# Moored weather and wave buoy, solar powered

**Who needs it**
- Coastal agencies and port operators who need hourly weather and sea data where no platform stands.

**What it does**
- Measures wind, air temperature, humidity, pressure, sunlight, waves and sea temperature. Waves are sampled for 20 minutes of each hour.
- Reports hourly by radio or satellite.

**Targets**
- Carries a 636 kg mooring with its deck above still water, and stays afloat when holed.
- At most 700 kg ready to launch, with bridle but without mooring chain.
- At most 2.2 m across, for road transport.
- Wind measured at least 2.8 m above the water; light at least 1.8 m above it and visible all round.
- Survives gusts of 60 m/s.
- Can be recovered by one lifting point with the whole mooring hanging.
- 12 V supply, working all year up to 50 degrees latitude. Runs 45 days without charge, even with one battery failed.
- Shows on ships' X-band radar from all sides.

**Standards**
- Electronics protected to IP67.
- Battery space ventilated to IEC 62485-2.
- Yellow, as an IALA special mark.

**Service**
- One visit a year. One person in gloves opens the electronics space by hand, and it stays open.
- Batteries are changed ashore.

**Must fit**
- 38 mm bow shackles: 60 mm jaw, 41 mm bolt. Two-leg bridle of 22 mm chain.
- Wind sensor for 1 inch pipe (33.7 mm).
- Self-contained lantern: three M8 bolts on a 200 mm circle, 380 mm over its corners, 470 mm high.

**Volume, cost and maker**
- 60 a year. Build cost €20,000 with instruments; tooling €90,000 in all.
- Made by a rotational moulder with a small metal shop. Its machine takes no moulding whose enclosing box exceeds 0.87 m³.

**Design reasoning**

## What the water and the crane ask

I allow 585 kg for the buoy. With 636 kg of mooring it must float 1,221 kg, or 1.19 m³ of sea water. Recovery by one eye is the hardest pull: 1,221 × 9.81 = 12 kN. A 60 m/s gust presses with ½ × 1.225 × 60² = 2.2 kPa.

## How wide the hull must be

The hull is 1,750 mm across, with its chine at 680 mm and its deck at 1,170 mm above the keel's sole. About 0.31 m³ lies below the chine, and each metre above it adds 2.41 m³. The full load therefore floats at 0.68 + (1.19 − 0.31)/2.41 = 1.05 m, which leaves 0.12 m of freeboard. A 1,500 mm hull of the same depth holds only about 1.12 m³ up to its deck, which would go under.

A welded steel hull is the obvious rival. The skin is about 9.5 m². In 4 mm steel it weighs 300 kg, against 86 kg in 9.5 mm polyethylene. With the same ballast, steel takes the buoy to about 800 kg and past the mass limit. Polyethylene also carries its yellow through the wall and needs no paint.

## A float too big for the machine

In one piece, the float needs a box of 1.75 × 1.75 × 1.49 m, or 4.6 m³. Even half of its upper part needs 1.6 m³. I cut it into a keel, below 430 mm, and four quarters of 0.875 × 0.875 × 1.06 m, or 0.81 m³ each. Left and right quarters repeat, so two moulds make all four. With keel, battery section and top section that makes five moulds, which leaves €18,000 of the tooling budget for each. The price is long extrusion-welded seams, tested with air at 0.2 bar.

Outside corners of the mouldings are rounded to 15 mm or more. The flanges are about five walls thick, so that the powder flows into them and coats both skins.

## Keeping the lift out of the plastic

The lifting eyes stand 800 mm from the centre line and the mooring eyes 195 mm. Relying on the skin between them would load the welded seams at every recovery. Instead, a 16 mm stainless rod runs from each lifting eye to the far mooring eye, so that the two cross, and two level ties join like eyes. If one rod took all 12 kN it would see 12,000/201 = 60 MPa.

Mouldings shrink unevenly, so each rod can slide 15 mm either way in its forked eyes before it is welded to length. A polyethylene sleeve welded into both walls seals each eye. A 316 bush pressed into the sleeve takes the wear. Over its rims it measures 58 mm, in a 60 mm shackle jaw.

## Ballast below, foam everywhere else

About 260 kg of concrete fills the keel and the foot of the cone above it. The wide waterplane gives a metacentric radius of 0.46 m⁴/0.57 m³ = 0.8 m without the mooring. I estimate a metacentric height of 0.5 m, to be confirmed by a heel test. The rest is filled with about 1.4 m³ of polystyrene, more than the 1.19 m³ needed, so a holed hull still floats.

Batteries in a well inside the hull would sit lower. But a well opens the shell that must stay sealed, and it traps hydrogen. I put them on top of the float, in a section of their own.

## A tower in two bolted sections

A 510 mm battery section and an 830 mm top section stand on the pedestal. The tower offers about 1 m² to the wind, centred about 1 m above the lower joint, so a gust bends that joint with about 2.2 kN m. On eight bolts on a 696 mm circle, the worst pull is 4 × 2,200/(8 × 0.696) = 1.6 kN. Disc springs hold 2.7 kN on each M12 bolt as the plastic creeps.

Solid posts, welded through the flanges, carry the bolts and keep their holes outside the sealed room. They also set a 4 mm gap, which squeezes the 6 mm sponge gasket by a third.

Waves wash the deck on which the technician stands. The four plates under the upper joint's nuts are therefore 10 mm thick and reach out as handrails, 0.8 m above the deck, with 60 mm of room for a gloved hand. Their edges, square in the model, are still to be ground round. A person's whole weight, 1 kN on the middle of one, bends each of its two arms with 500 × 0.139 = 69 N m. That is 104 MPa, about half of what 316 bears. Each of its two bolts is pulled with 1,000 × 158/(2 × 20) = 4 kN, which flattens the springs but is far below what an M12 bolt holds.

## Wind sensor and light on one axis

Both want the top. A mast beside the lantern would put the sensor off centre, and the lantern's plastic housing is not made to carry a mast. So three bent legs pass round the lantern, at least 25 mm clear of it, and carry a plate with the mast. Each 25 mm leg hides part of the 46 mm wide light source, not all of it.

The stand is welded 316, because aluminium loses much of its strength beside welds. The mast has no welds, so it is aluminium, which saves weight high up. The radar reflector hangs under the roof, and its 6 mm top plate backs the stand's bolts.

## Power and gas

Three 20 W panels and one 10 W panel face four ways, because the buoy turns. I estimate a use of 1.3 Ah a day against a winter yield of 3.1 Ah. Forty-five days need 59 Ah, and each of the two batteries holds 100 Ah when new. Each has its own fuse.

A fuse doesn't keep them apart: joined directly, a failed battery can draw 7 A through its 7.5 A fuse and drain the other in 100/7 = 14 hours. Each therefore feeds the loads through a diode of its own, whose 0.4 V raises the need to about 61 Ah. The regulator charges each apart, and cuts off one that rests under 11.3 V, but never both. Loads are shed when the fuller battery falls to 11.9 V, measured ahead of its diode, so a sound battery stays above that limit, while a dead cell leaves 10.7 V at most.

IEC 62485-2 asks for 28 × 0.06 m³/h = 1.7 cm² of opening. One vent in the battery section's wall and one in the roof have 32 mm bores, 8 cm² each.

## A hatch for gloves

A ring of screws would seal well but fails the gloved hand. The hatch hangs on a piano hinge and closes with one tongue under a keeper, drawn down by a wing nut. A slotted stay locks it open. The seal pushes back with about 1,440 × 7 mm × 20 kPa = 200 N, and the hinge takes about half. The hatch is routed from 20 mm plate, which saves a sixth mould.

## Made, bought and wired

At 60 a year, brackets, trays, strips and handrails are laser-cut, and bent where needed, with no press tools. The wind sensor is bought calibrated; panels, lantern, batteries and electronics case are bought too. Cables from the mast follow the stand's legs and enter through glands. The sea probe's hose runs outside the hull on eight welded pads, so its clips put no screw into the skin.

## Order of assembly and service

The links go into the keel, the quarters close round them, and the seams are welded and tested. Concrete and foam follow, then the fill plugs and bushes. Batteries, battery section and the bench-built top section go on next, then mast, instruments and bridle. At sea the electronics are reached through the hatch. Changing batteries means lifting off the top section.

## Check against the brief

- **Measuring and reporting:** each quantity has its instrument, and the modem has VHF and satellite. The logger's hourly cycle is to be tested.
- **Mooring of 636 kg:** met in still water, with 0.12 m of freeboard. Waves will wash the deck. The technician stands there at each visit, so the tower has a handrail on each side.
- **Afloat when holed:** met on foam volume, 1.4 m³ against 1.19 m³.
- **Mass:** met, 585 kg estimated against 700 kg.
- **Width:** met, 1.88 m with the lifting shackle folded outward, against 2.2 m.
- **Fits:** met for the shackles (58 mm eye in 60 mm jaw, 41 mm bolt in 43 mm bore), the 33.7 mm mast and the lantern's three M8 bolts on 200 mm.
- **Wind height:** met, 3.1 m at full load against 2.8 m.
- **Light:** height met, 2.2 m at full load against 1.8 m. All-round visibility is to be tested, since the legs dim it.
- **Gusts:** met for the tower's flange joints. Staying upright isn't shown: with little mooring the gust heels the buoy with 2.2 × 1.7 = 3.7 kN m, and at most 585 × 9.81 × 0.5 = 2.9 kN m rights it. More ballast or a least mooring weight must be worked out. The stand's legs are estimated at 65 MPa, to be tested. Rolling works their welds at an estimated 26 MPa against 29 MPa allowed, a thin margin.
- **Recovery by one eye:** not yet met, and to be tested. One rod eye taking everything presses its sleeve with 12,000/(15 × 62) = 13 MPa; a jerk that doubles this reaches polyethylene's yield. A stainless sleeve must replace the polyethylene one; its seal in both walls has to be worked out. The buoy also hangs steeply tilted. A tag line must be supplied with it, and go on the free lifting eye before the lift. To land safely it also needs a deck cradle, whose shape for a hull at that tilt has to be worked out.
- **12 V and 45 days:** met on the estimated consumption with both batteries, 200 Ah against 61 Ah. Not shown with one failed: the diodes keep it from draining the other, but cold, age and the 11.9 V limit cut into that one's 100 Ah. What is left must be worked out, and larger batteries fitted if it is under 61 Ah. Winter yield is to be tested.
- **Radar from all sides:** missed. Solar panels cover the reflector on three sides. A reflector must go on the mast above the lantern, and the stand's thin weld margin be worked out again for it.
- **IP67:** to be tested on the drilled case. The tower itself breathes through its vents.
- **Battery ventilation:** met, 8 cm² against 1.7 cm².
- **Yellow:** met for hull and tower. The lantern's order must also name a yellow light.
- **Hatch by hand:** not shown with gloves, which are to be tried. The wing nut sits close under the panel's lower edge; if a glove can't turn it, the panel must move up.
- **Cost:** neither build nor tooling is costed; both need quotes before release. Repeated quarters, the routed hatch, laser-cut parts and bought instruments serve it.

The aluminium mast stands in a stainless bore, so corrosion there needs a look at each visit.

For the buyer: the model that follows doesn't have the stainless sleeves, the tag line, the deck cradle or the reflector on the mast yet. These four hold up its release, as do its stability in a gust, its charge with one battery failed and the quotes for its cost.

design.py (build123d, millimetres) builds the pieces and their assembly, and ends with product, the parts list, where each made piece names the folder of its shop programs. Its other words: bodies: what moves as one, the first standing still; joins: how the copies of a body hold; joints: a tree, each at 0 in the pose drawn; stops: copies that meet at the end of a range; loops: pins that close a linkage; cables: drawn only; order: each copy with the way it comes from, and how far; show: about six seconds of the product at work; stands: false if it is held, hung or bolted down; along: threaded on before the wire is fixed; carries: the load of its use; yearly: how many are made in a year; spec: the ratings, loads, sizes and flows of such a product. Part 1 of 4:

FILE: design.py
"""Moored solar weather and wave buoy with a 1750 mm polyethylene hull."""

import functools
import math

from build123d import *


# ------------------------------------------------------------------------------------------------ sizes
# Float. Heights count from the keel's sole; the lugs lie along the float's own x axis.
HULL_R, HULL_WALL, HULL_TURN = 875, 9.5, -45
DECK_Z, DECK_CAMBER, DECK_EDGE = 1170, 10, 60
CHINE_Z, CHINE_EDGE = 680, 100
KEEL_R, KEEL_TOP_R, KEEL_TOP_Z, KEEL_BLEND, SOLE_EDGE = 250, 268, 475, 110, 20
SCOOP_R, SCOOP_X, SCOOP_H, SCOOP_CROWN, SCOOP_BLEND = 330, 430, 300, 120, 18
TRUNK_R, TRUNK_BLEND, PEDESTAL_Z = 300, 30, 1490
FLANGE_R, FLANGE_T, PEDESTAL_T, FLANGE_BLEND, PEDESTAL_EDGE = 385, 40, 48, 16, 17.5  # each flange is five walls thick, so that the powder fills it
EDGE = 15  # least outside radius of the large mouldings
GUSSET_T, GUSSET_EDGE, GUSSET_BLEND = 100, 20, 15
GUSSET_FOOT, GUSSET_HEAD = (850, 1178), (380, 1486)
LUG_T, LUG_R, LUG_TOP, LUG_CROWN, LUG_EDGE, LUG_BLEND = 54, 866, 1324, 62, 22, 12
GUSSET_ROOT, LUG_ROOT = (TRUNK_R / 2, DECK_Z - 90), (500, DECK_Z - 70)
LIFT_EYE = (800, 1262)
MOOR_EYE = (195, 65)
SEAM_Z = 430  # the shop moulds no box over 0.87 m3, so the one-piece float is a keel and four quarters, welded flush
BUSH_D, BUSH_BORE, BUSH_RIM, BUSH_RIM_T, BUSH_GRIP = 52, 43, 58, 2, 0.08  # the wearing part of an eye: it seals nothing, and is pressed out for renewal
BUSH_LIP_T, BUSH_LIP_L, BUSH_LEAD = 2, 4.5, 0.6  # its lip is flared to a second rim in place, which keeps it in a warm sleeve, and is ground off for renewal
EYE_HOLE, WELD_PLAY, WELD_BEVEL = 62, 0.2, 2  # a polyethylene sleeve, welded into both walls, seals the hull at each eye
ROD_D, ROD_EYE_R, ROD_EYE_T, ROD_LAYER = 16, 44, 15, 8.2  # two rod eyes lie side by side on each sleeve, and fill the room between its walls
ROD_END, ROD_SLIDE, FORK_L, FORK_W = 65, 15, 110, 42  # a rod slides 15 each way in each forked eye, and is welded to the length gauged from its own hull
FILL_R, FILL_D, PLUG_D, PLUG_T, PLUG_DEPTH = 225, 60, 76, 4, 9  # fill holes
BALLAST_Z, FILL_GAP, FOAM_Z = 560, 1, PEDESTAL_Z - HULL_WALL  # the foam backs the pedestal's top, and bears the batteries at 4 kPa

# Tower
TOWER_WALL, BATTERY_H, BATTERY_MOUTH_R = 8, 510, 285
GASKET_T, JOINT_GAP, GASKET_RS, GASKET_GRIP = 6, 4, (312, 374), 1  # sponge, stretched over the heads of the posts and squeezed a third, down to them
BOLT_R, BOLTS, BOLT_HOLE = 348, 8, 17  # M12 in wide holes: two flanges may be 5 mm out
FLANGE_POST_D, FLANGE_POST_HEAD = 36, 42  # a solid post, welded through both skins, bears each bolt and keeps its hole outside the sealed room
POST_BEVEL = 4  # the groove of the weld at a post's plain end, which is filled and dressed flush
LARGE_WASHER = (44, 13.5, 4)  # ISO 7094: outside, bore, thickness; it laps the skin round the post
FLANGE_SPRING = (34, 12.3, 1.5, 1.75)  # outside, bore, thickness, height as fitted: 2.7 kN a bolt, where a 60 m/s gust pulls with 1.65 kN
STRIP_W, STRIP_T, STRIP_ANGLE = 40, 4, 56
RAIL_T, RAIL_W, RAIL_ROOM = 10, 30, 60  # the upper joint's strips are thicker, and reach out as handrails with room for a gloved hand
TOP_H, TOP_W, TOP_D, TAPER, TOP_CORNER = 830, 410, 360, 4, 25
TOP_MOUTH = (430, 380, 40)  # opening in the floor: width, depth, corner
BATTERY_Z = PEDESTAL_Z + JOINT_GAP
TOP_Z = BATTERY_Z + BATTERY_H + JOINT_GAP
ROOF_Z = TOP_Z + TOP_H
# A low vent and one in the roof let hydrogen out: 8 cm2 each, where IEC 62485-2 asks 1.7 cm2 for these batteries on float charge.
VENT_Z, VENT_AZIMUTH, HIGH_VENT_AT, VENT_THREAD, VENT_BORE, VENT_HOOD = 330, 90, (-158, 128), 40, 32, (60, 34)
VENT_FLAT, HOSE_FLAT, FLAT_RAMP = (3, 80), (14, 56), 25  # moulded seats in curved walls: depth, length; the slope of their ends
LONG_THREAD, FITTING_PLAY = 15, 0.2  # each fitting passes its wall, seals on its own washer, and has a lock nut
FITTING_NUTS = {12: (18, 5), 16: (22, 5), 20: (26, 6), 40: (46, 6)}  # thread: flats, height

# Hatch. On the front wall x runs to the right, y up from the hinge pin and z outward.
HINGE_DOWN, HINGE_L, HINGE_LEAF, HINGE_T, HINGE_PIN, HINGE_ROLL, HINGE_HOLE_X, HINGE_PITCH = 305, 360, 20, 2, 4, 20, 13, 60
HINGE_AXIS = HINGE_PIN / 2 + HINGE_T
HATCH_W, HATCH_H, HATCH_T, HATCH_CORNER, HATCH_SWING = 420, 400, 20, 25, 98
HATCH_MIDDLE = -HINGE_AXIS - HATCH_H / 2
HATCH_FACE = HINGE_AXIS + HATCH_T
DOORWAY, DOORWAY_CORNER = 330, 30
SEAL_W, SEAL_H, SEAL_CORNER, SEAL_BAND, SEAL_T, SEAL_GROOVE = 380, 368, 35, 7, 15, 5  # sponge, tall enough to follow the bow of hatch and wall
BATTEN_W, BATTEN_T = 20, 10  # behind the hinge
LATCH_Y, LATCH_PIVOT, LATCH_PLATE, LATCH_SCREW_X, LATCH_T, TONGUE_W, WING_X, WING_H = -372, 12, (76, 44, 6), 30, 4, 30, 30, 24
TONGUE_HOLE, LATCH_BOLT_L, LATCH_PITCH, LATCH_SLACK = 9, 50, 1.25, 4 * 360  # four turns of the wing nut let the tongue tip, and ease the seal
WING_NUT, WING_NUT_BOSS = (39, 20, 4), (16, 12.5, 10)  # DIN 315 M8: span, height, wing; the boss's foot, top and height
RAMP_Z, RAMP_ANGLE = 0.6, 20  # the tongue's sides are bevelled, and lead it under the keeper
KEEPER_W, KEEPER_LIP, KEEPER_FOOT, PADLOCK_D, SUNK_HOLE, LATCH_SINK = 44, 24, 20, 8, 3.8, 7.3
STAY_X, STAY_W, STAY_T, STAY_HOLE, STAY_NOTCH = -120, 32, 3, 6.4, 7
STAY_HATCH_Y, STAY_WALL_Y, STAY_FOOT, STAY_EAR, STAY_BRACKET_W = -150, -250, 62, 25, 40
STAY_PAD, STAY_SCREW_X, STAY_SCREW_PITCH = (40, 110), 52, 30

# Solar panels: width, height, depth; fixings across, below, above; cells across and up; margins left, right, below, above
LONG_PANEL = dict(size=(358, 796, 50), fix=(110, -270, 135), cells=(4, 9), margins=(18, 18, 18, 42))  # its upper screws lie below the radar reflector, in reach from the hatch
SHORT_PANEL = dict(size=(425, 273, 50), fix=(150, -118, 118), cells=(9, 8), margins=(18, 50, 16, 16))
LONG_PANEL_Y, SHORT_PANEL_Y, SPACER_D, SPACER_BORE, SPACER_L = -381, -207, 20, 8, 50
PANEL_WALLS, PANEL_HOLE = (0, 90, 180), 9  # wide holes: the plastic moves 3 mm against the frames with the seasons
PANEL_LEAD_Y, SHORT_LEAD, NUT_POCKET_D = -320, (60, -150), 36  # where the leads pass the walls; the hatch is pocketed for the lock nut

BATTERY, BATTERY_GAP, TERMINAL = (330, 175, 215), 104, (135, 62)
POST_H, LUG_EYE_T, LUG_BARREL = 4, 1.2, 12
TRAY_T, TRAY_LIP, TRAY_X, TRAY_LIP_X = 3, 50, 184, 140
STRAP_T, STRAP_W, STRAP_SCREW_X = 3, 40, 188
PAD_L, PAD_T, PAD_GAP = 2 * TRAY_LIP_X, 12, 8  # squeezed 4, so that a battery 2 under size is still pressed
BATTERY_Y = (BATTERY_GAP + BATTERY[1]) / 2
WAVE_FIX, COMPASS_X, COMPASS_FIX, SENSOR_FOOT = 62, 135, 32, 4

BOX, BOX_WALL, BOX_LID, BOX_Y, BOX_LUG, BOX_POST = (280, 220, 80), 3, 20, -465, (152, 70), (130, 100)
CHASSIS, CHASSIS_T, CHASSIS_Z, CHASSIS_FIX = (252, 180), 4, 9, (118, 0)
BOARD, BOARD_T, BOARD_X, BOARD_Y, STANDOFF_L = (170, 75), 2, -34, 45, 10
BOARD_HOLES = [(x, y) for x in (-80, -17, 80) for y in (-26, 26)]
ENTRY_PITCH, ENTRY_Z = 34, 28
MODEM_AT, BAROMETER_AT, MODEM_FIX, BAROMETER_FIX = (85, 32), (100, -57), (0, 51), (0, 26)
DATA_TAP, SWITCH_TAP, LANTERN_TAP, POWER_TAP, PRESSURE_TAP = 44, -52, -32, -34, 20  # terminals: y on the boards' right edges, x on their inner edges
ISOLATOR_AT, DESICCANT_AT = (62, SWITCH_TAP), (-60, 0)
LOOP_L, LOOP_TOP, LOOP_BOTTOM = 120, 63, 45  # the isolator's leads lie in a loop, so that the lid comes off
REFLECTOR_R, REFLECTOR_T, REFLECTOR_TOP_T, REFLECTOR_W, REFLECTOR_H = 160, 3, 6, 300, 200

# Lantern guard and mast. The guard is stainless: a 60 m/s gust bends its legs by 65 MPa, and a roll of 15 degrees works their welds through 26 MPa, under the 29 MPa that they bear for good.
FOOT_SEAL, FOOT_RECESS = (14, 3), (20, 2.3)  # an O-ring lies on the roof round each bolt, squeezed 23% in a recess of the foot
FOOT_SPRING = (18, 8.4, 2, 2.35)  # DIN 6796 M8, fitted at 6 kN: it follows the roof's creep, where a gust pulls with 1.2 kN
FOOT_R, FOOT_T, FOOT_SCREW_R, FOOT_HOLE, LANTERN_SCREW_R, DRAIN_D = 172, 10, 140, 9, 100, 10
LEG_D, LEG_WALL, LEG_BEND, LEG_AZIMUTHS = 25, 4, 50, (90, 210, 330)
DECKPLATE_Z, DECKPLATE_R, DECKPLATE_T, EAR_R, EAR_W, EAR_AZIMUTH = 3384, 138, 8, 205, 80, 210
LEG_PATH = [(154, ROOF_Z + FOOT_T), (154, 2875), (250, 3010), (250, 3215), (120, 3349), (120, DECKPLATE_Z)]
MAST_D, MAST_WALL, MAST_Z = 33.7, 3.2, DECKPLATE_Z + DECKPLATE_T  # 1 inch pipe
SOCKET_D, SOCKET_WALL, SOCKET_H, SOCKET_BOLT_Z = 42, 4, 45, 28
ARM_D, ARM_WALL, ARM_Z, ARM_AZIMUTH, ARM_OFFSET, ARM_BACK, ARM_L = 26.9, 2.6, 3858, 82, 33, 150, 870  # 3/4 inch pipe
CROSS_L, CROSS_WALL, CROSS_SCREW = 50, 6, 10
SPIKES, SPIKE_START, SPIKE_PITCH, SPIKE_L = 10, 120, 44, 75
SUN_AT, SUN_PLATE_T, PYRANOMETER_AT, LIGHT_SENSOR_AT = 575, 4, (50, -24), (40, -88)
SHIELD_R, SHIELD_PLATES, SHIELD_PITCH, SHIELD_OFFSET, SHIELD_AZIMUTH, SHIELD_Z, SHIELD_FIX = 52, 13, 18, 82, 215, 3560, 20
BRACKET_T, SHIELD_BRACKET_W, SHIELD_CLAMP_Z = 4, 60, -42
WHIP_Z, WHIP_D, WHIP_L, WHIP_AT, WHIP_SHELF, WHIP_BRACKET_Y, WHIP_CLAMPS = 3345, 28, 490, (-32, -36), 56, (-56, 24), (-200, -176)
WHIP_BRACKET_T, WHIP_BEND, WAIST_W, WAIST_ZS = 6, 1.5, 28, (-156, -110)  # where it crosses the lantern's beam, the bracket is a waist in the shadow of its leg
WHIP_STUD, GPS_STUD = 24, 26
U_WIRE, U_REACH = 6, 16  # M6 U-bolts
LANTERN_R, LANTERN_TOP_R, LANTERN_BASE_R, LANTERN_NECK_R, LANTERN_TURN = 190, 125, 110, 88, -68
LANTERN_LEVELS = dict(flange=10, neck=95, skirt=118, rim=130, shoulder=315, lens=400, spike=470)
LENS_R = 67
ROOF_GLANDS = dict(wind=(140, 148), air=(-114, 150), sun=(172, 118), gps=(-172, -118), whip=(172, -118))
ELBOW_AT, PORT_AT, MOULD_VENT_Y, MOULD_VENT_D = (-55, -70), (-85, -78), -288, 6

# Hose to the sea temperature probe
HOSE_D, HOSE_AZIMUTH, HOSE_GLAND_Z, CLIP_REACH, CLIP_T = 18, 214, 215, 24, 1.2
CLIP_PAD_D, CLIP_PAD_H, CLIP_PILOT_L = 24, HOSE_D, 15  # each clip is screwed to a welded pad, so that no screw enters the skin
TRUNK_CLIPS, SIDE_CLIPS, DECK_CLIP, CONE_CLIPS = (1840, 1755, 1680), (1095, 915), 620, (635, 470)

# Wind sensor, bought assembled and calibrated. z counts from the propeller's axis, x from the vane's axis toward the tail.
VANE_Z, VANE_TURN, BOX_AZIMUTH = 4190, 23, 45
POST_D, POST_FOOT, POST_TOP, COLLAR_D, COLLAR_T, POST_SOCKET, SOCKET_END = 42, -275, -132, 58, 8, 33.65, -205  # slit socket for 1 inch pipe, which springs onto it
SLIT_W, SLIT_L, INDEX_L, INDEX_PIN, CLAMP_W, CLAMP_ZS, WORM_D, WORM_L = 2.5, 66, 24, 2, 12, (-263, -287), 6, 20
WIRE_WAY, WIRE_HOLE_Z, BOX_SCREW_ZS, SHAFT_SCREW_Z = 7, -185, (-172, -198), -150
SHAFT_FOOT, SHAFT_STEP, SHAFT_TOP, SHAFT_SEAT, SHAFT_BORE = -165, -100, -33, 12, 6
VANE_BEARING, PROP_BEARING = (10, 22, 6, 13.8), (5, 11, 5, 6.9)  # 6900 and 685: bore, outside, width, inner ring
ROTOR_D, ROTOR_BORE, ROTOR_L, END_PLAY = 34, 19, 54, 0.5
CARRIER_D, CARRIER_TOP, COIL_BORE, COIL_H, CARRIER_SCREW_Z, LEAD_WAY = 29, -10, 23, 10, -39, 2.5
POT_D, POT_H, POT_SHAFT, POT_SHAFT_TOP = 19, 13, 3, 3
COUPLING_D, COUPLING_FOOT, COUPLING_H, TANG_T, TANG_H = 12, -7, 14, 3, 8
NECK_D, NECK_FOOT, NECK_SCREW_Z, HEAD_BORE = 44, -130, -73, 31
BODY, BODY_BLEND = [(-70, 21.5), (-30, 23), (35, 23), (243, 12)], 900  # x, radius
BODY_WALL, TAIL_X, TAIL_R, FIN_H, FIN_SWEEP, FIN_T, FIN_SPIGOT = 2, 370, 5, 235, 29, 2.5, 20  # tail and fin are hollow, so that the vane balances
RING_D, RING_L, NOSE_THREAD, NOSE_PITCH, NOSE_SEAL, SEAL_LAND = 36, 20, 30, 1.5, 32, 8
NOSE_L, NOSE_TIP_D, STEM_D, STEM_L, NOSE_BORE, CAP_T, CAP_GRIP = 65, 18, 20, 38, 8, 2, 0.06
NOSE_X, FIN_X = BODY[0][0], BODY[-1][0]
PROP_D, PROP_PITCH, BLADES, PROP_HUB_D, PROP_HUB_L, PROP_X = 140, 294, 4, 20, 20, -141
BLADE_ROWS = [(8, 18, 4), (25, 26, 3), (48, 40, 2.4), (PROP_D / 2, 46, 2)]  # radius, chord, thickness
HUB_D, HUB_FLATS, HUB_DRIVE, STUD_D, STUD_PITCH, STUD_END, STUD_THREAD, RING_BOSS = 12, 9, 5, 6.35, 1.27, -172, 16, 6.6  # 1/4-20 UNC
PROP_SHAFT_L, PROP_SHAFT_END = 125, -18
MAGNET_D, MAGNET_BORE, MAGNET_T, MAGNET_HUB_D = 22, 8, 5, 14
JUNCTION_W, JUNCTION_H, JUNCTION_MIDDLE, JUNCTION_BACK, JUNCTION_FLOOR, JUNCTION_FACE, JUNCTION_WALL = 44, 96, -205, 16, 24, 49, 2.5
LID_BOSS_R, LID_GASKET_T, LID_GAP = 3.8, 2, 1.4
WIND_BOARD, WIND_BOARD_Z, WIND_BOARD_FIX, WIND_BOARD_X = (34, 40), -212, 13, 31

# Shackles: bar, jaw, bolt, inside length, inside of the bow, eye, nut's flats
SHACKLE = dict(bar=38, jaw=60, bolt=41, length=146, bow=98, eye=88, flats=60)
LIFT_LEAN, SHACKLE_THREAD, SHACKLE_PITCH = 25, 36, 4
CHAIN_D, CHAIN_PITCH, CHAIN_W, CHAIN_LINKS = 22, 105, 88, 4
MASTER_R, MASTER_BAR = 60, 28  # the bridle's ring
SWIVEL_BAR, SWIVEL_BOW, SWIVEL_BOSS, SWIVEL_SHANK, SWIVEL_DROP = 24, 44, 76, 30, 125
BRIDLE_L = SHACKLE["bolt"] / 2 + SHACKLE["length"] + CHAIN_LINKS * CHAIN_PITCH + MASTER_R
BRIDLE_ANGLE = math.degrees(math.asin(MOOR_EYE[0] / BRIDLE_L))
RING_Z = MOOR_EYE[1] - BRIDLE_L * math.cos(math.radians(BRIDLE_ANGLE))
SWIVEL_Z = RING_Z - MASTER_R - SWIVEL_DROP
KEEL_Z = math.ceil(SWIVEL_DROP + SWIVEL_BAR - SWIVEL_Z)

PILOT = {3.5: 2.7, 4.2: 3.2, 4.8: 3.7}  # tapping screws in plastics
RIVET_D, RIVET_L, RIVET_BULGE = 9, 28, 16  # ribbed M6 rivet nuts for plastics, which spread wide behind the moulded walls
DOWN, UP = (0, 0, -1), (0, 0, 1)
ON_FLOOR = (Align.CENTER, Align.CENTER, Align.MIN)
UNDER_FLOOR = (Align.CENTER, Align.CENTER, Align.MAX)
FLIP = Rot(180, 0, 0)
Z_TO_X = Rot(0, 90, 0)


# ------------------------------------------------------------------------------------------------ modelling aids
def polar(radius, degrees):
    return radius * math.cos(math.radians(degrees)), radius * math.sin(math.radians(degrees))


def ring_of(radius, count, start=0):
    return [polar(radius, start + 360 * k / count) for k in range(count)]


def corners(x, y):
    """The places (+-x, +-y), without doubles."""
    return sorted({(i * x, j * y) for i in (-1, 1) for j in (-1, 1)})


def fixings(x, *ys):
    """The places (+-x, y) at each of the heights."""
    return [(side * x, y) for side in (-1, 1) for y in ys]


def slab(x0, x1, y0, y1, z0, z1):
    return Solid.make_box(x1 - x0, y1 - y0, z1 - z0, Plane((x0, y0, z0)))


def offset_corners(points, distance, closed=True):
    """Each corner of a polyline moved to its left, with the way that it turns there (1 left, -1 right)."""
    moved, count = [], len(points)
    for k, point in enumerate(points):
        here = Vector(*point[:2])
        before = (here - Vector(*points[k - 1][:2])).normalized()
        after = (Vector(*points[(k + 1) % count][:2]) - here).normalized()
        if not closed:
            before, after = after if k == 0 else before, before if k == count - 1 else after
        first, second = Vector(-before.Y, before.X), Vector(-after.Y, after.X)
        moved.append((here + (first + second) * (distance / (1 + first.dot(second))), math.copysign(1, before.cross(after).Z)))
    return moved


def outline(points, inset=0):
    """A sketch through anticlockwise corners (x, y) or (x, y, radius), drawn in by inset."""
    moved = offset_corners(points, inset)
    with BuildSketch() as sketch:
        Polygon(*[(corner.X, corner.Y) for corner, _ in moved], align=None)
        for (corner, turn), point in zip(moved, points):
            if len(point) > 2:
                fillet(sketch.vertices().sort_by_distance(corner)[0], point[2] - inset * turn)
    return sketch.sketch


def round_body(side, inset=0, seam=225):
    """A solid about z from the corners (r, z, radius) of its side, bottom to top."""
    section = outline(side + [(-r, *rest) for r, *rest in reversed(side)], inset)
    with BuildPart() as body:
        with BuildSketch(Plane.XZ.rotated((0, 0, seam))):
            add(section)
            split(bisect_by=Plane.YZ)
        revolve(axis=Axis.Z)
    return body.part


def turned(outside, inside=None):
    """A solid about z from its outside and its bore, each as (diameter, z) from bottom to top."""
    inside = inside or [(0, outside[0][1]), (0, outside[-1][1])]
    with BuildPart() as body:
        with BuildSketch(Plane.XZ):
            Polygon(*[(d / 2, z) for d, z in outside + inside[::-1]], align=None)
        revolve(axis=Axis.Z)
    return body.part


def tube(outside, bore, length):
    return turned([(outside, 0), (outside, length)], [(bore, 0), (bore, length)])


def folded(underside, thickness, y0, y1, bend=1):
    """Sheet along an (x, z) line, its thickness to the left, bent at a radius of bend thicknesses."""
    top = offset_corners(underside, thickness, closed=False)
    inner = range(1, len(underside) - 1)
    lower = [(*p, thickness * (bend + 0.5 + top[k][1] / 2)) if k in inner else p for k, p in enumerate(underside)]
    upper = [(p.X, p.Y, thickness * (bend + 0.5 - turn / 2)) if k in inner else (p.X, p.Y) for k, (p, turn) in enumerate(top)]
    section = outline(lower + upper[::-1])
    with BuildPart() as sheet:
        with BuildSketch(Plane.XZ.offset(-y0)):
            add(section)
        extrude(amount=y1 - y0, dir=(0, 1, 0))
    return sheet.part


def blended(body, addition, radius):
    joined = body + addition
    return joined.fillet(radius, new_edges(body, addition, combined=joined))


def flattened(body, place, flat, inset):
    """Sinks a flat into a curved wall, down to the plane of place, with a ramp above and below."""
    depth, length = flat
    rise = depth + 2 * TOWER_WALL
    end = length / 2 + rise / math.tan(math.radians(FLAT_RAMP))
    section = outline([(-length / 2, 0, EDGE), (length / 2, 0, EDGE), (end, rise), (-end, rise)], -inset)
    with BuildPart() as scoop:
        with BuildSketch(Plane.YZ):
            add(section)
        extrude(amount=2 * length, both=True)
    cutter = scoop.part.moved(place)
    sunk = body - cutter
    return sunk.fillet(EDGE - inset, new_edges(body, cutter, combined=sunk))


def hole_at(place, d, depth, pitch=None):
    """A hole down the z axis of place: mouth, direction, diameter, depth, and the pitch if it is tapped."""
    return tuple(place.position), tuple(-place.z_axis.direction), d, depth, pitch


def drills(holes):
    return [Solid.make_cylinder(d / 2, depth + 1, Plane(Vector(mouth) - Vector(way), z_dir=way)) for mouth, way, d, depth, _ in holes]


def drilled(blank, holes):
    with BuildPart() as piece:
        add(blank)
        add(drills(holes), mode=Mode.SUBTRACT)
    return piece.part


def radial(azimuth, radius, z, rise=0):
    """A place on a round wall: z outward and raised by rise, x level."""
    normal = Vector(*polar(math.cos(math.radians(rise)), azimuth), math.sin(math.radians(rise)))
    return Plane((*polar(radius, azimuth), z), x_dir=(*polar(1, azimuth + 90), 0), z_dir=normal).location


# ------------------------------------------------------------------------------------------------ float
# The outlines of the hull, of a gusset and of a lug, as (r, z, radius). Gusset and lug are rooted inside the hull.
HULL_SIDE = [(KEEL_R, 0, SOLE_EDGE), (KEEL_TOP_R, KEEL_TOP_Z, KEEL_BLEND), (HULL_R, CHINE_Z, CHINE_EDGE), (HULL_R, DECK_Z, DECK_EDGE), (TRUNK_R, DECK_Z + DECK_CAMBER, TRUNK_BLEND),
             (TRUNK_R, PEDESTAL_Z - PEDESTAL_T, FLANGE_BLEND), (FLANGE_R, PEDESTAL_Z - PEDESTAL_T, PEDESTAL_EDGE), (FLANGE_R, PEDESTAL_Z, PEDESTAL_EDGE)]
GUSSET_SIDE = [(*GUSSET_ROOT, 30), (GUSSET_FOOT[0], GUSSET_ROOT[1], 30), (*GUSSET_FOOT, 40), (*GUSSET_HEAD, 20), (GUSSET_ROOT[0], GUSSET_HEAD[1], 30)]
LUG_SIDE = [(*LUG_ROOT, 30), (LUG_R, LUG_ROOT[1], 30), (LUG_R - 2, LUG_TOP, LUG_CROWN), (LUG_ROOT[0], LUG_TOP, 30)]


@functools.cache
def hull_body(inset, seam=225):
    return round_body(HULL_SIDE, inset, seam)


def web(points, thickness, edge, inset):
    """A gusset or lug in the xz plane, with rounded edges."""
    section = outline(points, inset)
    with BuildPart() as body:
        with BuildSketch(Plane.XZ):
            add(section)
        extrude(amount=thickness / 2 - inset, both=True)
        fillet([edge for face in body.faces().filter_by(Plane.XZ) for edge in face.edges()], edge - inset)
    return body.part


@functools.cache
def gusset_body(inset):
    return web(GUSSET_SIDE, GUSSET_T, GUSSET_EDGE, inset)


@functools.cache
def lug_body(inset):
    return web(LUG_SIDE, LUG_T, LUG_EDGE, inset)


@functools.cache
def deck_body(inset):
    """The float with the two gussets and the lug that bound its first quarter."""
    body = blended(hull_body(inset), gusset_body(inset), GUSSET_BLEND + inset)
    body = blended(body, gusset_body(inset).rotate(Axis.Z, 90), GUSSET_BLEND + inset)
    return blended(body, lug_body(inset), LUG_BLEND + inset)


def quarter_box(stock=0):
    return slab(-stock, HULL_R + 50, -stock, HULL_R + 50, SEAM_Z - stock, PEDESTAL_Z + 50)


@functools.cache
def keel_body(inset):
    """The keel; two scoops leave a fin for each mooring eye."""
    body = hull_body(inset, 90) & slab(-HULL_R, HULL_R, -HULL_R, HULL_R, -10, BALLAST_Z)
    scoop = round_body([(SCOOP_R, -100), (SCOOP_R, SCOOP_H, SCOOP_CROWN)], -inset, seam=0).moved(Pos(SCOOP_X, 0))
    scoop &= slab(0, HULL_R, LUG_T / 2 - inset, HULL_R, -200, BALLAST_Z)
    scoop = scoop.fillet(SCOOP_BLEND + inset, [e for face in scoop.faces().filter_by(Plane.XZ) for e in face.edges() if e.center().Z > -90])
    scoops = [scoop, scoop.mirror(Plane.XZ)]
    scoops += [one.rotate(Axis.Z, 180) for one in scoops]
    hollowed = body - scoops
    return hollowed.fillet(EDGE - inset, new_edges(body, *scoops, combined=hollowed))


def eye(x, z, y=0):
    """A place on an eye's axis, z toward +y."""
    return Pos(x, y, z) * Rot(-90, 0, 0)


def clip_place(radius, z, rise):
    return radial(HOSE_AZIMUTH + math.degrees(CLIP_REACH / radius), radius, z, rise)


CONE_SLOPE = (CHINE_Z - KEEL_TOP_Z) / (HULL_R - KEEL_TOP_R)
DECK_SLOPE = DECK_CAMBER / (HULL_R - TRUNK_R)
FLOAT_CLIPS = [clip_place(DECK_CLIP, DECK_Z + (HULL_R - DECK_CLIP) * DECK_SLOPE, 90 - math.degrees(math.atan(DECK_SLOPE))),
               *[clip_place(HULL_R, z, 0) for z in SIDE_CLIPS],
               *[clip_place(r, KEEL_TOP_Z + (r - KEEL_TOP_R) * CONE_SLOPE, math.degrees(math.atan(CONE_SLOPE)) - 90) for r in CONE_CLIPS]]
BATTERY_CLIPS = [clip_place(TRUNK_R, z, 0) for z in TRUNK_CLIPS]
FLANGE_BOLTS = ring_of(BOLT_R, BOLTS, 180 / BOLTS)
STRAP_SCREWS = corners(STRAP_SCREW_X, BATTERY_Y)
COMPASS_SCREWS = [(COMPASS_X + x, 0) for x in (-COMPASS_FIX, COMPASS_FIX)]
SENSOR_SCREWS, CHANNEL_SCREWS = corners(WAVE_FIX, 0) + COMPASS_SCREWS, [(-x, y) for x, y in COMPASS_SCREWS]
DECK_NUTS = STRAP_SCREWS + SENSOR_SCREWS + CHANNEL_SCREWS
KEEL_HOLES = [hole_at(eye(x, MOOR_EYE[1], LUG_T / 2), EYE_HOLE, LUG_T + 1) for x in (-MOOR_EYE[0], MOOR_EYE[0])]


def quarter_holes(hand):
    """Hand 1, the left quarter, also has the fill hole and the tray's holes."""
    holes = [((LIFT_EYE[0], hand * LUG_T / 2, LIFT_EYE[1]), (0, -hand, 0), EYE_HOLE, LUG_T / 2, None)]
    holes += [hole_at(Pos(x, hand * y, PEDESTAL_Z), FLANGE_POST_D, PEDESTAL_T + 1) for x, y in FLANGE_BOLTS[:2]]
    if hand > 0:
        top = Rot(0, 0, -HULL_TURN) * Pos(0, 0, PEDESTAL_Z)
        holes += [hole_at(top * Pos(FILL_R, 0), FILL_D, HULL_WALL + 2)]
        holes += [hole_at(top * Pos(x, y), RIVET_D, HULL_WALL + 2) for x, y in DECK_NUTS if x > 0]
    return holes


@functools.cache
def quarter_shell():
    return (deck_body(0) & quarter_box()) - (deck_body(HULL_WALL) & quarter_box(20))


def make_left_quarter():
    return drilled(quarter_shell(), quarter_holes(1))


def make_right_quarter():
    return drilled(mirror(quarter_shell(), Plane.XZ), quarter_holes(-1))


def make_keel():
    with BuildPart() as keel:
        add(keel_body(0))
        add(keel_body(HULL_WALL), mode=Mode.SUBTRACT)
        split(bisect_by=Plane.XY.offset(SEAM_Z), keep=Keep.BOTTOM)
        add(drills(KEEL_HOLES), mode=Mode.SUBTRACT)
    return keel.part


def bevelled(d, start, end, bevel):
    """The side of a round piece with both ends chamfered, as (diameter, z)."""
    return [(d - 2 * bevel, start), (d, start + bevel), (d, end - bevel), (d - 2 * bevel, end)]


BUSH_END = LUG_T / 2 + BUSH_RIM_T
EYE_SLEEVE = (bevelled(EYE_HOLE - WELD_PLAY, -LUG_T / 2, LUG_T / 2, WELD_BEVEL), [(BUSH_D, -LUG_T / 2), (BUSH_D, LUG_T / 2)])
LIP_BORE, LIP_END = BUSH_D - 2 * BUSH_LIP_T, -LUG_T / 2 - BUSH_LIP_L
BUSH_OUTSIDE = [(BUSH_D + BUSH_GRIP, -LUG_T / 2), (BUSH_D + BUSH_GRIP, LUG_T / 2), (BUSH_RIM, LUG_T / 2), (BUSH_RIM, BUSH_END)]
BUSH_INSIDE = [(LIP_BORE, -LUG_T / 2), (BUSH_BORE, (LIP_BORE - BUSH_BORE - LUG_T) / 2), (BUSH_BORE, BUSH_END - 1), (BUSH_BORE + 2, BUSH_END)]
BUSH_BLANK = ([(BUSH_D - 2 * BUSH_LEAD, LIP_END), (BUSH_D + BUSH_GRIP, LIP_END + BUSH_LIP_T), *BUSH_OUTSIDE[1:]], [(LIP_BORE, LIP_END), *BUSH_INSIDE])
EYE_BUSH = ([(BUSH_RIM, -BUSH_END), (BUSH_RIM, -LUG_T / 2), *BUSH_OUTSIDE], [(BUSH_D, -BUSH_END), *BUSH_INSIDE])


def make_eye_sleeve():
    return turned(*EYE_SLEEVE)


def make_eye_bush():
    return turned(*EYE_BUSH)


def rod_eye_sketch():
    with BuildSketch() as sketch:
        Circle(ROD_EYE_R)
        Rectangle(FORK_L, FORK_W, align=(Align.MIN, Align.CENTER))
        with Locations((ROD_END - ROD_SLIDE, 0)):
            Rectangle(FORK_L, ROD_D + WELD_PLAY, align=(Align.MIN, Align.CENTER), mode=Mode.SUBTRACT)
        Circle((EYE_HOLE + WELD_PLAY) / 2, mode=Mode.SUBTRACT)
    return sketch.sketch


def make_rod_eye():
    with BuildPart() as plate:
        extrude(rod_eye_sketch(), amount=ROD_EYE_T)
    return plate.part


def link_end(centre, side, layer):
    return Vector(side * centre[0], layer * ROD_LAYER, centre[1])


# The links of the bracing, from the middle of one rod eye to that of the other. Each brace runs to the far mooring eye in a layer of its own.
# The ties take the free layer on each sleeve, so their rods lie a little aslant in the forks.
LINKS = {"keel": (link_end(MOOR_EYE, -1, -1), link_end(MOOR_EYE, 1, 1)), "front": (link_end(MOOR_EYE, -1, 1), link_end(LIFT_EYE, 1, 1)),
         "rear": (link_end(MOOR_EYE, 1, -1), link_end(LIFT_EYE, -1, -1)), "deck": (link_end(LIFT_EYE, -1, 1), link_end(LIFT_EYE, 1, -1))}


def rod_length(link):
    start, end = LINKS[link]
    return round((end - start).length - 2 * ROD_END, 1)


def link_places(link):
    """Where the link's rod and its two eyes lie in the float."""
    start, end = LINKS[link]
    run = end - start
    eyes = [Plane(centre, x_dir=(way * run.X, 0, way * run.Z), z_dir=(0, 1, 0)).location * Pos(0, 0, -ROD_EYE_T / 2) for centre, way in ((start, 1), (end, -1))]
    return Plane((start + end) / 2, z_dir=run).location * Pos(0, 0, -rod_length(link) / 2), eyes


def rod(link):
    with BuildPart() as bar:
        Cylinder(ROD_D / 2, rod_length(link), align=ON_FLOOR)
    return bar.part


def make_keel_tie():
    return rod("keel")


def make_brace():
    return rod("front")


def make_deck_tie():
    return rod("deck")


@functools.cache
def bracing_room():
    """What the bracing and the sleeves take out of the fillings."""
    fork = slab(0, FORK_L + ROD_D / 2, -FORK_W / 2 - 1, FORK_W / 2 + 1, -ROD_D / 2, ROD_EYE_T + ROD_D / 2)
    room = [eye(i * x, z) * Cylinder(ROD_EYE_R + 8, 2 * LUG_T) for x, z in (LIFT_EYE, MOOR_EYE) for i in (-1, 1)]
    room += [fork.moved(place) for link in LINKS for place in link_places(link)[1]]
    return room + [link_places(link)[0] * Cylinder(ROD_D / 2 + 0.04, rod_length(link), align=ON_FLOOR) for link in LINKS]


def make_ballast():
    return max((keel_body(HULL_WALL + FILL_GAP) - bracing_room()).solids(), key=lambda solid: solid.volume)


def make_foam():
    inset = HULL_WALL + FILL_GAP
    body = hull_body(inset) + [gusset_body(inset).rotate(Axis.Z, turn) for turn in range(0, 360, 90)]
    body += Pos(0, 0, FOAM_Z) * Cylinder(TRUNK_R, HULL_WALL, align=UNDER_FLOOR)
    body &= slab(-HULL_R, HULL_R, -HULL_R, HULL_R, BALLAST_Z, PEDESTAL_Z)
    top = Rot(0, 0, -HULL_TURN) * Pos(0, 0, PEDESTAL_Z)
    fittings = [hole_at(top * Pos(x, y), d + FILL_GAP, depth) for points, d, depth in ((DECK_NUTS, RIVET_BULGE, RIVET_L + FILL_GAP), (FLANGE_BOLTS, FLANGE_POST_D, PEDESTAL_T)) for x, y in points]
    return max((body - bracing_room() - drills(fittings)).solids(), key=lambda solid: solid.volume)


PLUG = [(FILL_D - 2.3, -PLUG_DEPTH), (FILL_D - 0.3, 1 - PLUG_DEPTH), (FILL_D - 0.3, 0), (PLUG_D, 0), (PLUG_D, PLUG_T)]


def make_fill_plug():
    return turned(PLUG)


# ------------------------------------------------------------------------------------------------ tower
def flange_holes(z):
    return [hole_at(Pos(x, y, z), FLANGE_POST_D, FLANGE_T + 1) for x, y in FLANGE_BOLTS]


THROUGH = TOWER_WALL + 4
VENT = radial(VENT_AZIMUTH, TRUNK_R - VENT_FLAT[0], VENT_Z)


def fitting_hole(place, thread):
    return hole_at(place, thread + FITTING_PLAY, THROUGH)


@functools.cache
def battery_section_body(inset):
    upper = BATTERY_H - FLANGE_T
    drum = round_body([(FLANGE_R, 0, EDGE), (FLANGE_R, FLANGE_T, EDGE), (TRUNK_R, FLANGE_T, FLANGE_BLEND),
                       (TRUNK_R, upper, FLANGE_BLEND), (FLANGE_R, upper, EDGE), (FLANGE_R, BATTERY_H, EDGE)], inset, 0)
    return flattened(drum, VENT, VENT_FLAT, inset)


BATTERY_SECTION_HOLES = [*flange_holes(FLANGE_T), *flange_holes(BATTERY_H), fitting_hole(VENT, VENT_THREAD)]


def make_battery_section():
    with BuildPart() as section:
        add(battery_section_body(0))
        add(battery_section_body(TOWER_WALL), mode=Mode.SUBTRACT)
        Cylinder(BATTERY_MOUTH_R, 3 * BATTERY_H, mode=Mode.SUBTRACT)
        add(drills(BATTERY_SECTION_HOLES), mode=Mode.SUBTRACT)
    return section.part


@functools.cache
def top_section_body(inset):
    slope, start = math.tan(math.radians(TAPER)), FLANGE_T / 2
    spread = 2 * (TOP_H - start) * slope - 2 * inset / math.cos(math.radians(TAPER))
    with BuildPart() as tower:
        with BuildSketch(Plane.XY.offset(start)):
            Rectangle(TOP_W + spread, TOP_D + spread)
        extrude(amount=TOP_H - start - inset, taper=TAPER)
        fillet([edge for edge in tower.edges() if edge.length > TOP_H * 0.9], TOP_CORNER - inset)
        fillet(tower.faces().sort_by(Axis.Z)[-1].edges(), EDGE - inset)
    flange = round_body([(FLANGE_R, 0, EDGE), (FLANGE_R, FLANGE_T, EDGE)], inset, 0)
    return flattened(blended(flange, tower.part, FLANGE_BLEND + inset), HOSE_GLAND, HOSE_FLAT, inset)


def wall(azimuth):
    """A wall of the top section, from the middle of its top edge: x to the right, y up, z outward."""
    return radial(azimuth, (TOP_D if azimuth % 180 else TOP_W) / 2, TOP_H, TAPER)


def corner(azimuth, z):
    """A place on the crown of a rounded corner of the top section."""
    slope = math.tan(math.radians(TAPER))
    inward = TOP_CORNER / math.cos(math.radians(TAPER)) - (TOP_H - z) * slope
    x, y = polar(1, azimuth)
    centre = Pos(math.copysign(TOP_W / 2 - inward, x), math.copysign(TOP_D / 2 - inward, y), z)
    return centre * radial(azimuth, 0, 0, math.degrees(math.atan(slope * math.sqrt(2)))) * Pos(0, 0, TOP_CORNER)


ROOF = Pos(0, 0, TOP_H)
FRONT = wall(270)
HINGE = FRONT * Pos(0, -HINGE_DOWN)
DOOR_MIDDLE, DOOR_LEAN = (HINGE * Pos(0, HATCH_MIDDLE)).position, math.ceil(DOORWAY / 2 * math.tan(math.radians(TAPER)))
PANEL_PLACES = [wall(azimuth) * Pos(0, LONG_PANEL_Y) for azimuth in PANEL_WALLS]
LEAD_PLACES = [wall(azimuth) * Pos(0, PANEL_LEAD_Y + LONG_PANEL_Y) for azimuth in PANEL_WALLS]
BOX_PLACE = wall(90) * Pos(0, BOX_Y, -TOWER_WALL) * Rot(0, 180, 0)
HOSE_GLAND, MOULD_VENT = corner(225, HOSE_GLAND_Z) * Pos(0, 0, -HOSE_FLAT[0]), corner(315, TOP_H + MOULD_VENT_Y)
HIGH_VENT, ELBOW, PORT = ROOF * Pos(*HIGH_VENT_AT), FRONT * Pos(*ELBOW_AT), FRONT * Pos(*PORT_AT)
HINGE_SCREWS = [HINGE_PITCH * (k + 0.5) - HINGE_L / 2 for k in range(HINGE_L // HINGE_PITCH)]
FOOT_SCREWS, LANTERN_SCREWS = ring_of(FOOT_SCREW_R, 4, 45), ring_of(LANTERN_SCREW_R, 3, 45)
KEEPER_Y = -HINGE_AXIS - HATCH_H - 10  # the lip's free edge
KEEPER_SCREWS = corners(KEEPER_W / 2 - 9, 0)
KEEPER_SCREW_Y = KEEPER_Y - KEEPER_LIP - LATCH_T - KEEPER_FOOT / 2 - 4
NYLON_T = 1.6
STAY_SIDE = STAY_T / 2 + NYLON_T
STAY_BRACKETS = [Pos(STAY_X + STAY_SIDE, STAY_HATCH_Y, HINGE_AXIS) * FLIP, Pos(STAY_X - STAY_SIDE, STAY_WALL_Y, -TOWER_WALL) * Rot(0, 180, 0)]
STAY_SCREWS = [(STAY_SCREW_X, (k - 1.5) * STAY_SCREW_PITCH) for k in range(4)]
TOP_SECTION_HOLES = [
    *flange_holes(FLANGE_T),
    *[hole_at(ROOF * Pos(x, y), FOOT_HOLE + 1, THROUGH) for x, y in FOOT_SCREWS],
    *[fitting_hole(ROOF * Pos(x, y), 16) for x, y in ROOF_GLANDS.values()],
    *[hole_at(place * Pos(x, y), PANEL_HOLE, THROUGH) for place in PANEL_PLACES for x, y in fixings(*LONG_PANEL["fix"])],
    *[fitting_hole(place, 16) for place in [*LEAD_PLACES, ELBOW]],
    *[hole_at(wall(90) * Pos(x, BOX_Y + y), RIVET_D, THROUGH) for x, y in corners(*BOX_LUG)],
    *[hole_at(HINGE * Pos(x, HINGE_HOLE_X), PILOT[3.5], THROUGH) for x in HINGE_SCREWS],
    *[hole_at(HINGE * Pos(x, KEEPER_SCREW_Y), RIVET_D, THROUGH) for x, _ in KEEPER_SCREWS],
    *[hole_at(HINGE * STAY_BRACKETS[1] * Pos(x, y, -TOWER_WALL) * FLIP, 4.2, THROUGH) for x, y in STAY_SCREWS],
    fitting_hole(PORT, 12), fitting_hole(HOSE_GLAND, 20), fitting_hole(HIGH_VENT, VENT_THREAD), hole_at(MOULD_VENT, MOULD_VENT_D, THROUGH)]


def make_top_section():
    with BuildPart() as section:
        add(top_section_body(0))
        add(top_section_body(TOWER_WALL), mode=Mode.SUBTRACT)
        with BuildSketch():
            RectangleRounded(*TOP_MOUTH)
        extrude(amount=TOWER_WALL + 1, both=True, mode=Mode.SUBTRACT)
        with BuildSketch(Plane(DOOR_MIDDLE, x_dir=(1, 0, 0), z_dir=(0, -1, 0))):
            RectangleRounded(DOORWAY, DOORWAY, DOORWAY_CORNER)
        extrude(amount=DOOR_LEAN + TOWER_WALL + 1, both=True, mode=Mode.SUBTRACT)
        add(drills(TOP_SECTION_HOLES), mode=Mode.SUBTRACT)
    return section.part


def make_flange_gasket():
    with BuildPart() as gasket:
        with BuildSketch():
            Circle(GASKET_RS[1])
            Circle(GASKET_RS[0], mode=Mode.SUBTRACT)
            with Locations(*FLANGE_BOLTS):
                Circle((FLANGE_POST_HEAD - GASKET_GRIP) / 2, mode=Mode.SUBTRACT)
        extrude(amount=GASKET_T)
    return gasket.part


def post_profiles(flange):
    """A post hangs from its head, which stands half the joint's gap proud of the mating face."""
    d, top = FLANGE_POST_D - WELD_PLAY, JOINT_GAP / 2
    return [(d - 2 * POST_BEVEL, -flange), (d, POST_BEVEL - flange), (d, 0), (FLANGE_POST_HEAD, 0), (FLANGE_POST_HEAD, top)], [(BOLT_HOLE, -flange), (BOLT_HOLE, top)]


def make_pedestal_post():
    return turned(*post_profiles(PEDESTAL_T))


def make_flange_post():
    return turned(*post_profiles(FLANGE_T))


def backing_plate(thickness, *grips):
    with BuildPart() as plate:
        with BuildSketch():
            with BuildLine() as middle:
                CenterArc((0, 0), BOLT_R, -STRIP_ANGLE / 2 + 2, STRIP_ANGLE - 4)
            SlotArc(middle.wire(), STRIP_W)
            for grip in grips:
                add(grip)
            with Locations(FLANGE_BOLTS[0], FLANGE_BOLTS[-1]):
                Circle(6.5, mode=Mode.SUBTRACT)
        extrude(amount=thickness)
    return plate.part


def make_backing_strip():
    return backing_plate(STRIP_T)


def make_handrail():
    """Two arms run out from the bolts to a straight grip, clear of the flange."""
    (x, y), arm, inner = FLANGE_BOLTS[0], STRIP_W / 2, FLANGE_R + RAIL_ROOM
    outer = inner + RAIL_W
    return backing_plate(RAIL_T, outline([(x, -y - arm), (outer, -y - arm, 25), (outer, y + arm, 25), (x, y + arm),
                                          (x, y - arm), (inner, y - arm, 10), (inner, arm - y, 10), (x, arm - y)]))


# ------------------------------------------------------------------------------------------------ hatch
SPACER_PLACES = [(x, SHORT_PANEL_Y + y) for x, y in fixings(*SHORT_PANEL["fix"])]
HATCH_HOLES = [
    *[hole_at(Pos(x, y, HATCH_FACE), PANEL_HOLE, HATCH_T + 1) for x, y in SPACER_PLACES],
    hole_at(Pos(0, LATCH_Y + LATCH_PIVOT, HATCH_FACE), 8.2, HATCH_T + 1), fitting_hole(Pos(*SHORT_LEAD, HATCH_FACE), 16),
    *[hole_at(Pos(x, LATCH_Y, HATCH_FACE), PILOT[3.5], 15) for x in (-LATCH_SCREW_X, LATCH_SCREW_X)],
    *[hole_at(Pos(x, -HINGE_AXIS, HINGE_AXIS + HINGE_HOLE_X) * Rot(-90, 0, 0), PILOT[3.5], 17) for x in HINGE_SCREWS],
    *[hole_at(STAY_BRACKETS[0] * Pos(x, y), PILOT[4.2], 14) for x, y in STAY_SCREWS]]


def hatch_outline():
    half, top, bottom = HATCH_W / 2, -HINGE_AXIS, -HINGE_AXIS - HATCH_H
    return outline([(-half, bottom, HATCH_CORNER), (half, bottom, HATCH_CORNER), (half, top, HATCH_CORNER), (-half, top, HATCH_CORNER)])


def seal_band(width):
    with BuildSketch() as band:
        with Locations((0, HATCH_MIDDLE)):
            RectangleRounded(SEAL_W + width, SEAL_H + width, SEAL_CORNER + width / 2)
            RectangleRounded(SEAL_W - width, SEAL_H - width, SEAL_CORNER - width / 2, mode=Mode.SUBTRACT)
    return band.sketch


def make_hatch():
    shape, groove = hatch_outline(), seal_band(SEAL_BAND)
    with BuildPart() as hatch:
        extrude(shape.moved(Pos(0, 0, HINGE_AXIS)), amount=HATCH_T)
        extrude(groove.moved(Pos(0, 0, HINGE_AXIS)), amount=SEAL_GROOVE, mode=Mode.SUBTRACT)
        with Locations((*SHORT_LEAD, HINGE_AXIS)):
            Cylinder(NUT_POCKET_D / 2, HATCH_T - TOWER_WALL, align=ON_FLOOR, mode=Mode.SUBTRACT)
        add(drills(HATCH_HOLES), mode=Mode.SUBTRACT)
    return hatch.part


def make_hatch_seal():
    band = seal_band(SEAL_BAND + 0.5)
    with BuildPart() as seal:
        extrude(band, amount=SEAL_T)
    return seal.part


BATTEN_HOLES = [hole_at(Pos(x, 0, BATTEN_T), PILOT[3.5], BATTEN_T + 1) for x in HINGE_SCREWS]


def make_hinge_batten():  # lengthens the screws' hold, and covers their points
    return drilled(slab(-HINGE_L / 2, HINGE_L / 2, -BATTEN_W / 2, BATTEN_W / 2, 0, BATTEN_T), BATTEN_HOLES)


def hinge_leaf(first):
    """A leaf of the piano hinge, lying toward +y of its pin, which is the x axis."""
    rolls = [(HINGE_ROLL * (k + 0.5) - HINGE_L / 2, 0, 0) for k in range(first, HINGE_L // HINGE_ROLL, 2)]
    with BuildPart() as leaf:
        add(slab(-HINGE_L / 2, HINGE_L / 2, 0, HINGE_LEAF, -HINGE_AXIS, HINGE_T - HINGE_AXIS))
        Cylinder(HINGE_AXIS, HINGE_L, rotation=(0, 90, 0))
        with Locations(*rolls):
            Box(HINGE_ROLL + 0.2, 2 * HINGE_AXIS + 0.6, 2 * HINGE_AXIS + 0.6, mode=Mode.SUBTRACT)
        with Locations(*[(x, HINGE_HOLE_X, HINGE_T - HINGE_AXIS) for x in HINGE_SCREWS]):
            CounterSinkHole(SUNK_HOLE / 2, 3.5, counter_sink_angle=90)
    return leaf.part


def make_hinge_fixed_leaf():
    with BuildPart() as leaf:
        add(hinge_leaf(1))
        Cylinder(HINGE_PIN / 2, HINGE_L, rotation=(0, 90, 0))
    return leaf.part


def make_hinge_moving_leaf():
    with BuildPart() as leaf:
        add(hinge_leaf(1))
        Cylinder(HINGE_PIN / 2 + 0.03, HINGE_L + 1, rotation=(0, 90, 0), mode=Mode.SUBTRACT)
    return leaf.part


LATCH_TAP = hole_at(Pos(0, LATCH_PIVOT, LATCH_PLATE[2]), 8, LATCH_PLATE[2] + 3, LATCH_PITCH)  # the bolt is screwed home in it, and stands out as a stud


def make_latch_plate():
    with BuildPart() as plate:
        with BuildSketch():
            RectangleRounded(LATCH_PLATE[0], LATCH_PLATE[1] / 2, 8)
            with Locations((0, 6)):
                RectangleRounded(TONGUE_W + 10, LATCH_PLATE[1] + 8, 8)
        extrude(amount=LATCH_PLATE[2])
        with Locations(*[(x, 0, LATCH_PLATE[2]) for x in (-LATCH_SCREW_X, LATCH_SCREW_X)]):
            CounterSinkHole(SUNK_HOLE / 2, LATCH_SINK / 2, counter_sink_angle=90)
        add(drills([LATCH_TAP]), mode=Mode.SUBTRACT)
    return plate.part


# While a hand presses the hatch, the latch's tongue turns slack under the keeper's lip; its other end is bent up as a wing.
# The wing nut then levers it flat over the plate's edge, and so draws the hatch onto its seal: 80 N on the nut, or 0.2 N m.
TONGUE_REACH = LATCH_Y + LATCH_PIVOT - KEEPER_Y + KEEPER_LIP - 5
PADLOCK_REACH = LATCH_Y + LATCH_PIVOT - KEEPER_Y + 9
TONGUE_LINE = [(-TONGUE_REACH, 0), (WING_X, 0), (WING_X, WING_H)]
RAMP = [(-20, TONGUE_W / 2 + 10), (-TONGUE_REACH - 5, TONGUE_W / 2 - 3.5)]
RAMPS = [RAMP, [(x, -y) for x, y in reversed(RAMP)]]
KEEPER_RISE = HATCH_FACE + LATCH_PLATE[2] + LATCH_T
KEEPER_LINE = [(-KEEPER_LIP - LATCH_T - KEEPER_FOOT - 4, 0), (-KEEPER_LIP, 0), (-KEEPER_LIP, KEEPER_RISE), (0, KEEPER_RISE)]

def tongue_blank():
    with BuildPart() as tongue:
        add(folded(TONGUE_LINE, LATCH_T, -TONGUE_W / 2, TONGUE_W / 2))
        fillet(tongue.edges().filter_by(Axis.Z).group_by(Axis.X)[0], TONGUE_W / 2 - 1)
        fillet(tongue.edges().filter_by(Axis.X).group_by(Axis.Z)[-1], 8)
        Cylinder(TONGUE_HOLE / 2, 4 * LATCH_T, mode=Mode.SUBTRACT)
        with Locations((-PADLOCK_REACH, 0)):
            Cylinder(PADLOCK_D / 2, 4 * LATCH_T, mode=Mode.SUBTRACT)
    return tongue.part


def make_latch_tongue():
    with BuildPart() as tongue:
        add(tongue_blank())
        for start, end in RAMPS:
            edge = Vector(end) - Vector(start)
            with Locations(Plane((*start, RAMP_Z), x_dir=edge, z_dir=UP).location * Rot(RAMP_ANGLE, 0, 0)):
                Box(edge.length, 3 * LATCH_T, LATCH_T, align=Align.MIN, mode=Mode.SUBTRACT)
    return tongue.part


def make_keeper():
    with BuildPart() as keeper:
        add(folded(KEEPER_LINE, LATCH_T, -KEEPER_W / 2, KEEPER_W / 2))
        fillet(keeper.edges().filter_by(Axis.Z).group_by(Axis.X)[-1], 8)
        with Locations((-9, 0, KEEPER_RISE)):
            Cylinder(PADLOCK_D / 2, 4 * LATCH_T, mode=Mode.SUBTRACT)
        with Locations(*[(KEEPER_SCREW_Y - KEEPER_Y, y) for y, _ in KEEPER_SCREWS]):
            Cylinder(3.3, 4 * LATCH_T, mode=Mode.SUBTRACT)
    return keeper.part


# The stay turns on the hatch's bracket; its slot slides between friction washers on the wall's bracket.
# The slot's end stops the hatch, and a notch there is pressed down over the bolt to lock it open.
STAY_BRACKET_LINE = [(0, STAY_EAR + 11), (0, 0), (STAY_FOOT, 0)]
STAY_PIVOT = Vector(STAY_X, STAY_HATCH_Y, HINGE_AXIS - STAY_EAR)
STAY_PIN = Vector(STAY_X, STAY_WALL_Y, -TOWER_WALL - STAY_EAR)
STAY_OPEN = (STAY_PIVOT.rotate(Axis((0, 0, HINGE_AXIS), (-1, 0, 0)), HATCH_SWING) - STAY_PIN).length
STAY_SLOT = (round((STAY_PIN - STAY_PIVOT).length) - 6, round(STAY_OPEN, 1))


def make_stay_bracket():
    with BuildPart() as bracket:
        add(folded(STAY_BRACKET_LINE, LATCH_T, -STAY_BRACKET_W / 2, STAY_BRACKET_W / 2))
        fillet(bracket.edges().filter_by(Axis.X).group_by(Axis.Z)[-1], 14)
        with BuildSketch():
            with Locations((STAY_FOOT - STAY_PAD[0] / 2, 0)):
                RectangleRounded(*STAY_PAD, 6)
        extrude(amount=LATCH_T)
        with Locations(*STAY_SCREWS):
            Cylinder(2.3, 4 * LATCH_T, mode=Mode.SUBTRACT)
        with Locations((0, 0, STAY_EAR)):
            Cylinder(STAY_HOLE / 2, 4 * LATCH_T, rotation=(0, 90, 0), mode=Mode.SUBTRACT)
    return bracket.part


def make_stay():
    with BuildPart() as stay:
        with BuildSketch():
            with Locations((STAY_SLOT[1] / 2, 0)):
                SlotCenterToCenter(STAY_SLOT[1], STAY_W)
            Circle(STAY_HOLE / 2, mode=Mode.SUBTRACT)
            with Locations((sum(STAY_SLOT) / 2, 0)):
                SlotCenterToCenter(STAY_SLOT[1] - STAY_SLOT[0], STAY_HOLE, mode=Mode.SUBTRACT)
            with Locations((STAY_SLOT[1], STAY_NOTCH / 2)):
                SlotCenterToCenter(STAY_NOTCH, STAY_HOLE, rotation=90, mode=Mode.SUBTRACT)
        extrude(amount=STAY_T)
    return stay.part


def make_panel_spacer():
    return tube(SPACER_D, SPACER_BORE, SPACER_L)


# ------------------------------------------------------------------------------------------------ solar panels (bought)
def panel_frame(size, fix, **_):
    """An aluminium frame with two cross members, which carry M6 inserts."""
    width, height, depth = size
    with BuildPart() as frame:
        Box(width, height, depth, align=ON_FLOOR)
        with Locations((0, 0, 2)):
            Box(width - 4, height - 4, depth - 4, align=ON_FLOOR, mode=Mode.SUBTRACT)
        Box(width - 20, height - 20, 3 * depth, mode=Mode.SUBTRACT)
        with Locations(*[(0, y) for y in fix[1:]]):
            Box(width - 2, 24, 3, align=ON_FLOOR)
        with Locations(*fixings(*fix)):
            Cylinder(6, 14, align=ON_FLOOR)
            Cylinder(3, 30, mode=Mode.SUBTRACT)
    return frame.part


def cell_sketch(size, cells, margins, **_):
    left, right, below, above = margins
    across, up = (size[0] - left - right) / cells[0], (size[1] - below - above) / cells[1]
    with BuildSketch() as sketch:
        with Locations(((left - right) / 2, (below - above) / 2)):
            with GridLocations(across, up, *cells):
                Rectangle(across - 3, up - 3)
    return sketch.sketch


def panel_laminate(size, **_):
    with BuildPart() as laminate:
        with Locations((0, 0, size[2] - 6)):
            Box(size[0] - 8, size[1] - 8, 4, align=ON_FLOOR)  # bedded in silicone, 2 mm clear of the frame
    return laminate.part


def panel_cells(**panel):
    cells = cell_sketch(**panel)
    with BuildPart() as layer:
        extrude(cells.moved(Pos(0, 0, panel["size"][2] - 2)), amount=0.6)
    return layer.part


def make_panel_terminal_box():
    with BuildPart() as box:
        with BuildSketch():
            RectangleRounded(60, 50, 4)
        extrude(amount=-18)
    return box.part


# ------------------------------------------------------------------------------------------------ batteries and sensors
TRAY_Y = BATTERY_GAP / 2 + BATTERY[1] + PAD_GAP + TRAY_T
TRAY_LINE = [(-TRAY_Y, TRAY_LIP), (-TRAY_Y, 0), (TRAY_Y, 0), (TRAY_Y, TRAY_LIP)]
CHANNEL_LINE = [(-BATTERY_GAP / 2, TRAY_LIP), (-BATTERY_GAP / 2, 0), (BATTERY_GAP / 2, 0), (BATTERY_GAP / 2, TRAY_LIP)]
STRAP_X, STRAP_Z = BATTERY[0] / 2 + 1, BATTERY[2] + PAD_GAP
STRAP_LINE = [(-STRAP_SCREW_X - 14, 0), (-STRAP_X, 0), (-STRAP_X, STRAP_Z), (STRAP_X, STRAP_Z), (STRAP_X, 0), (STRAP_SCREW_X + 14, 0)]
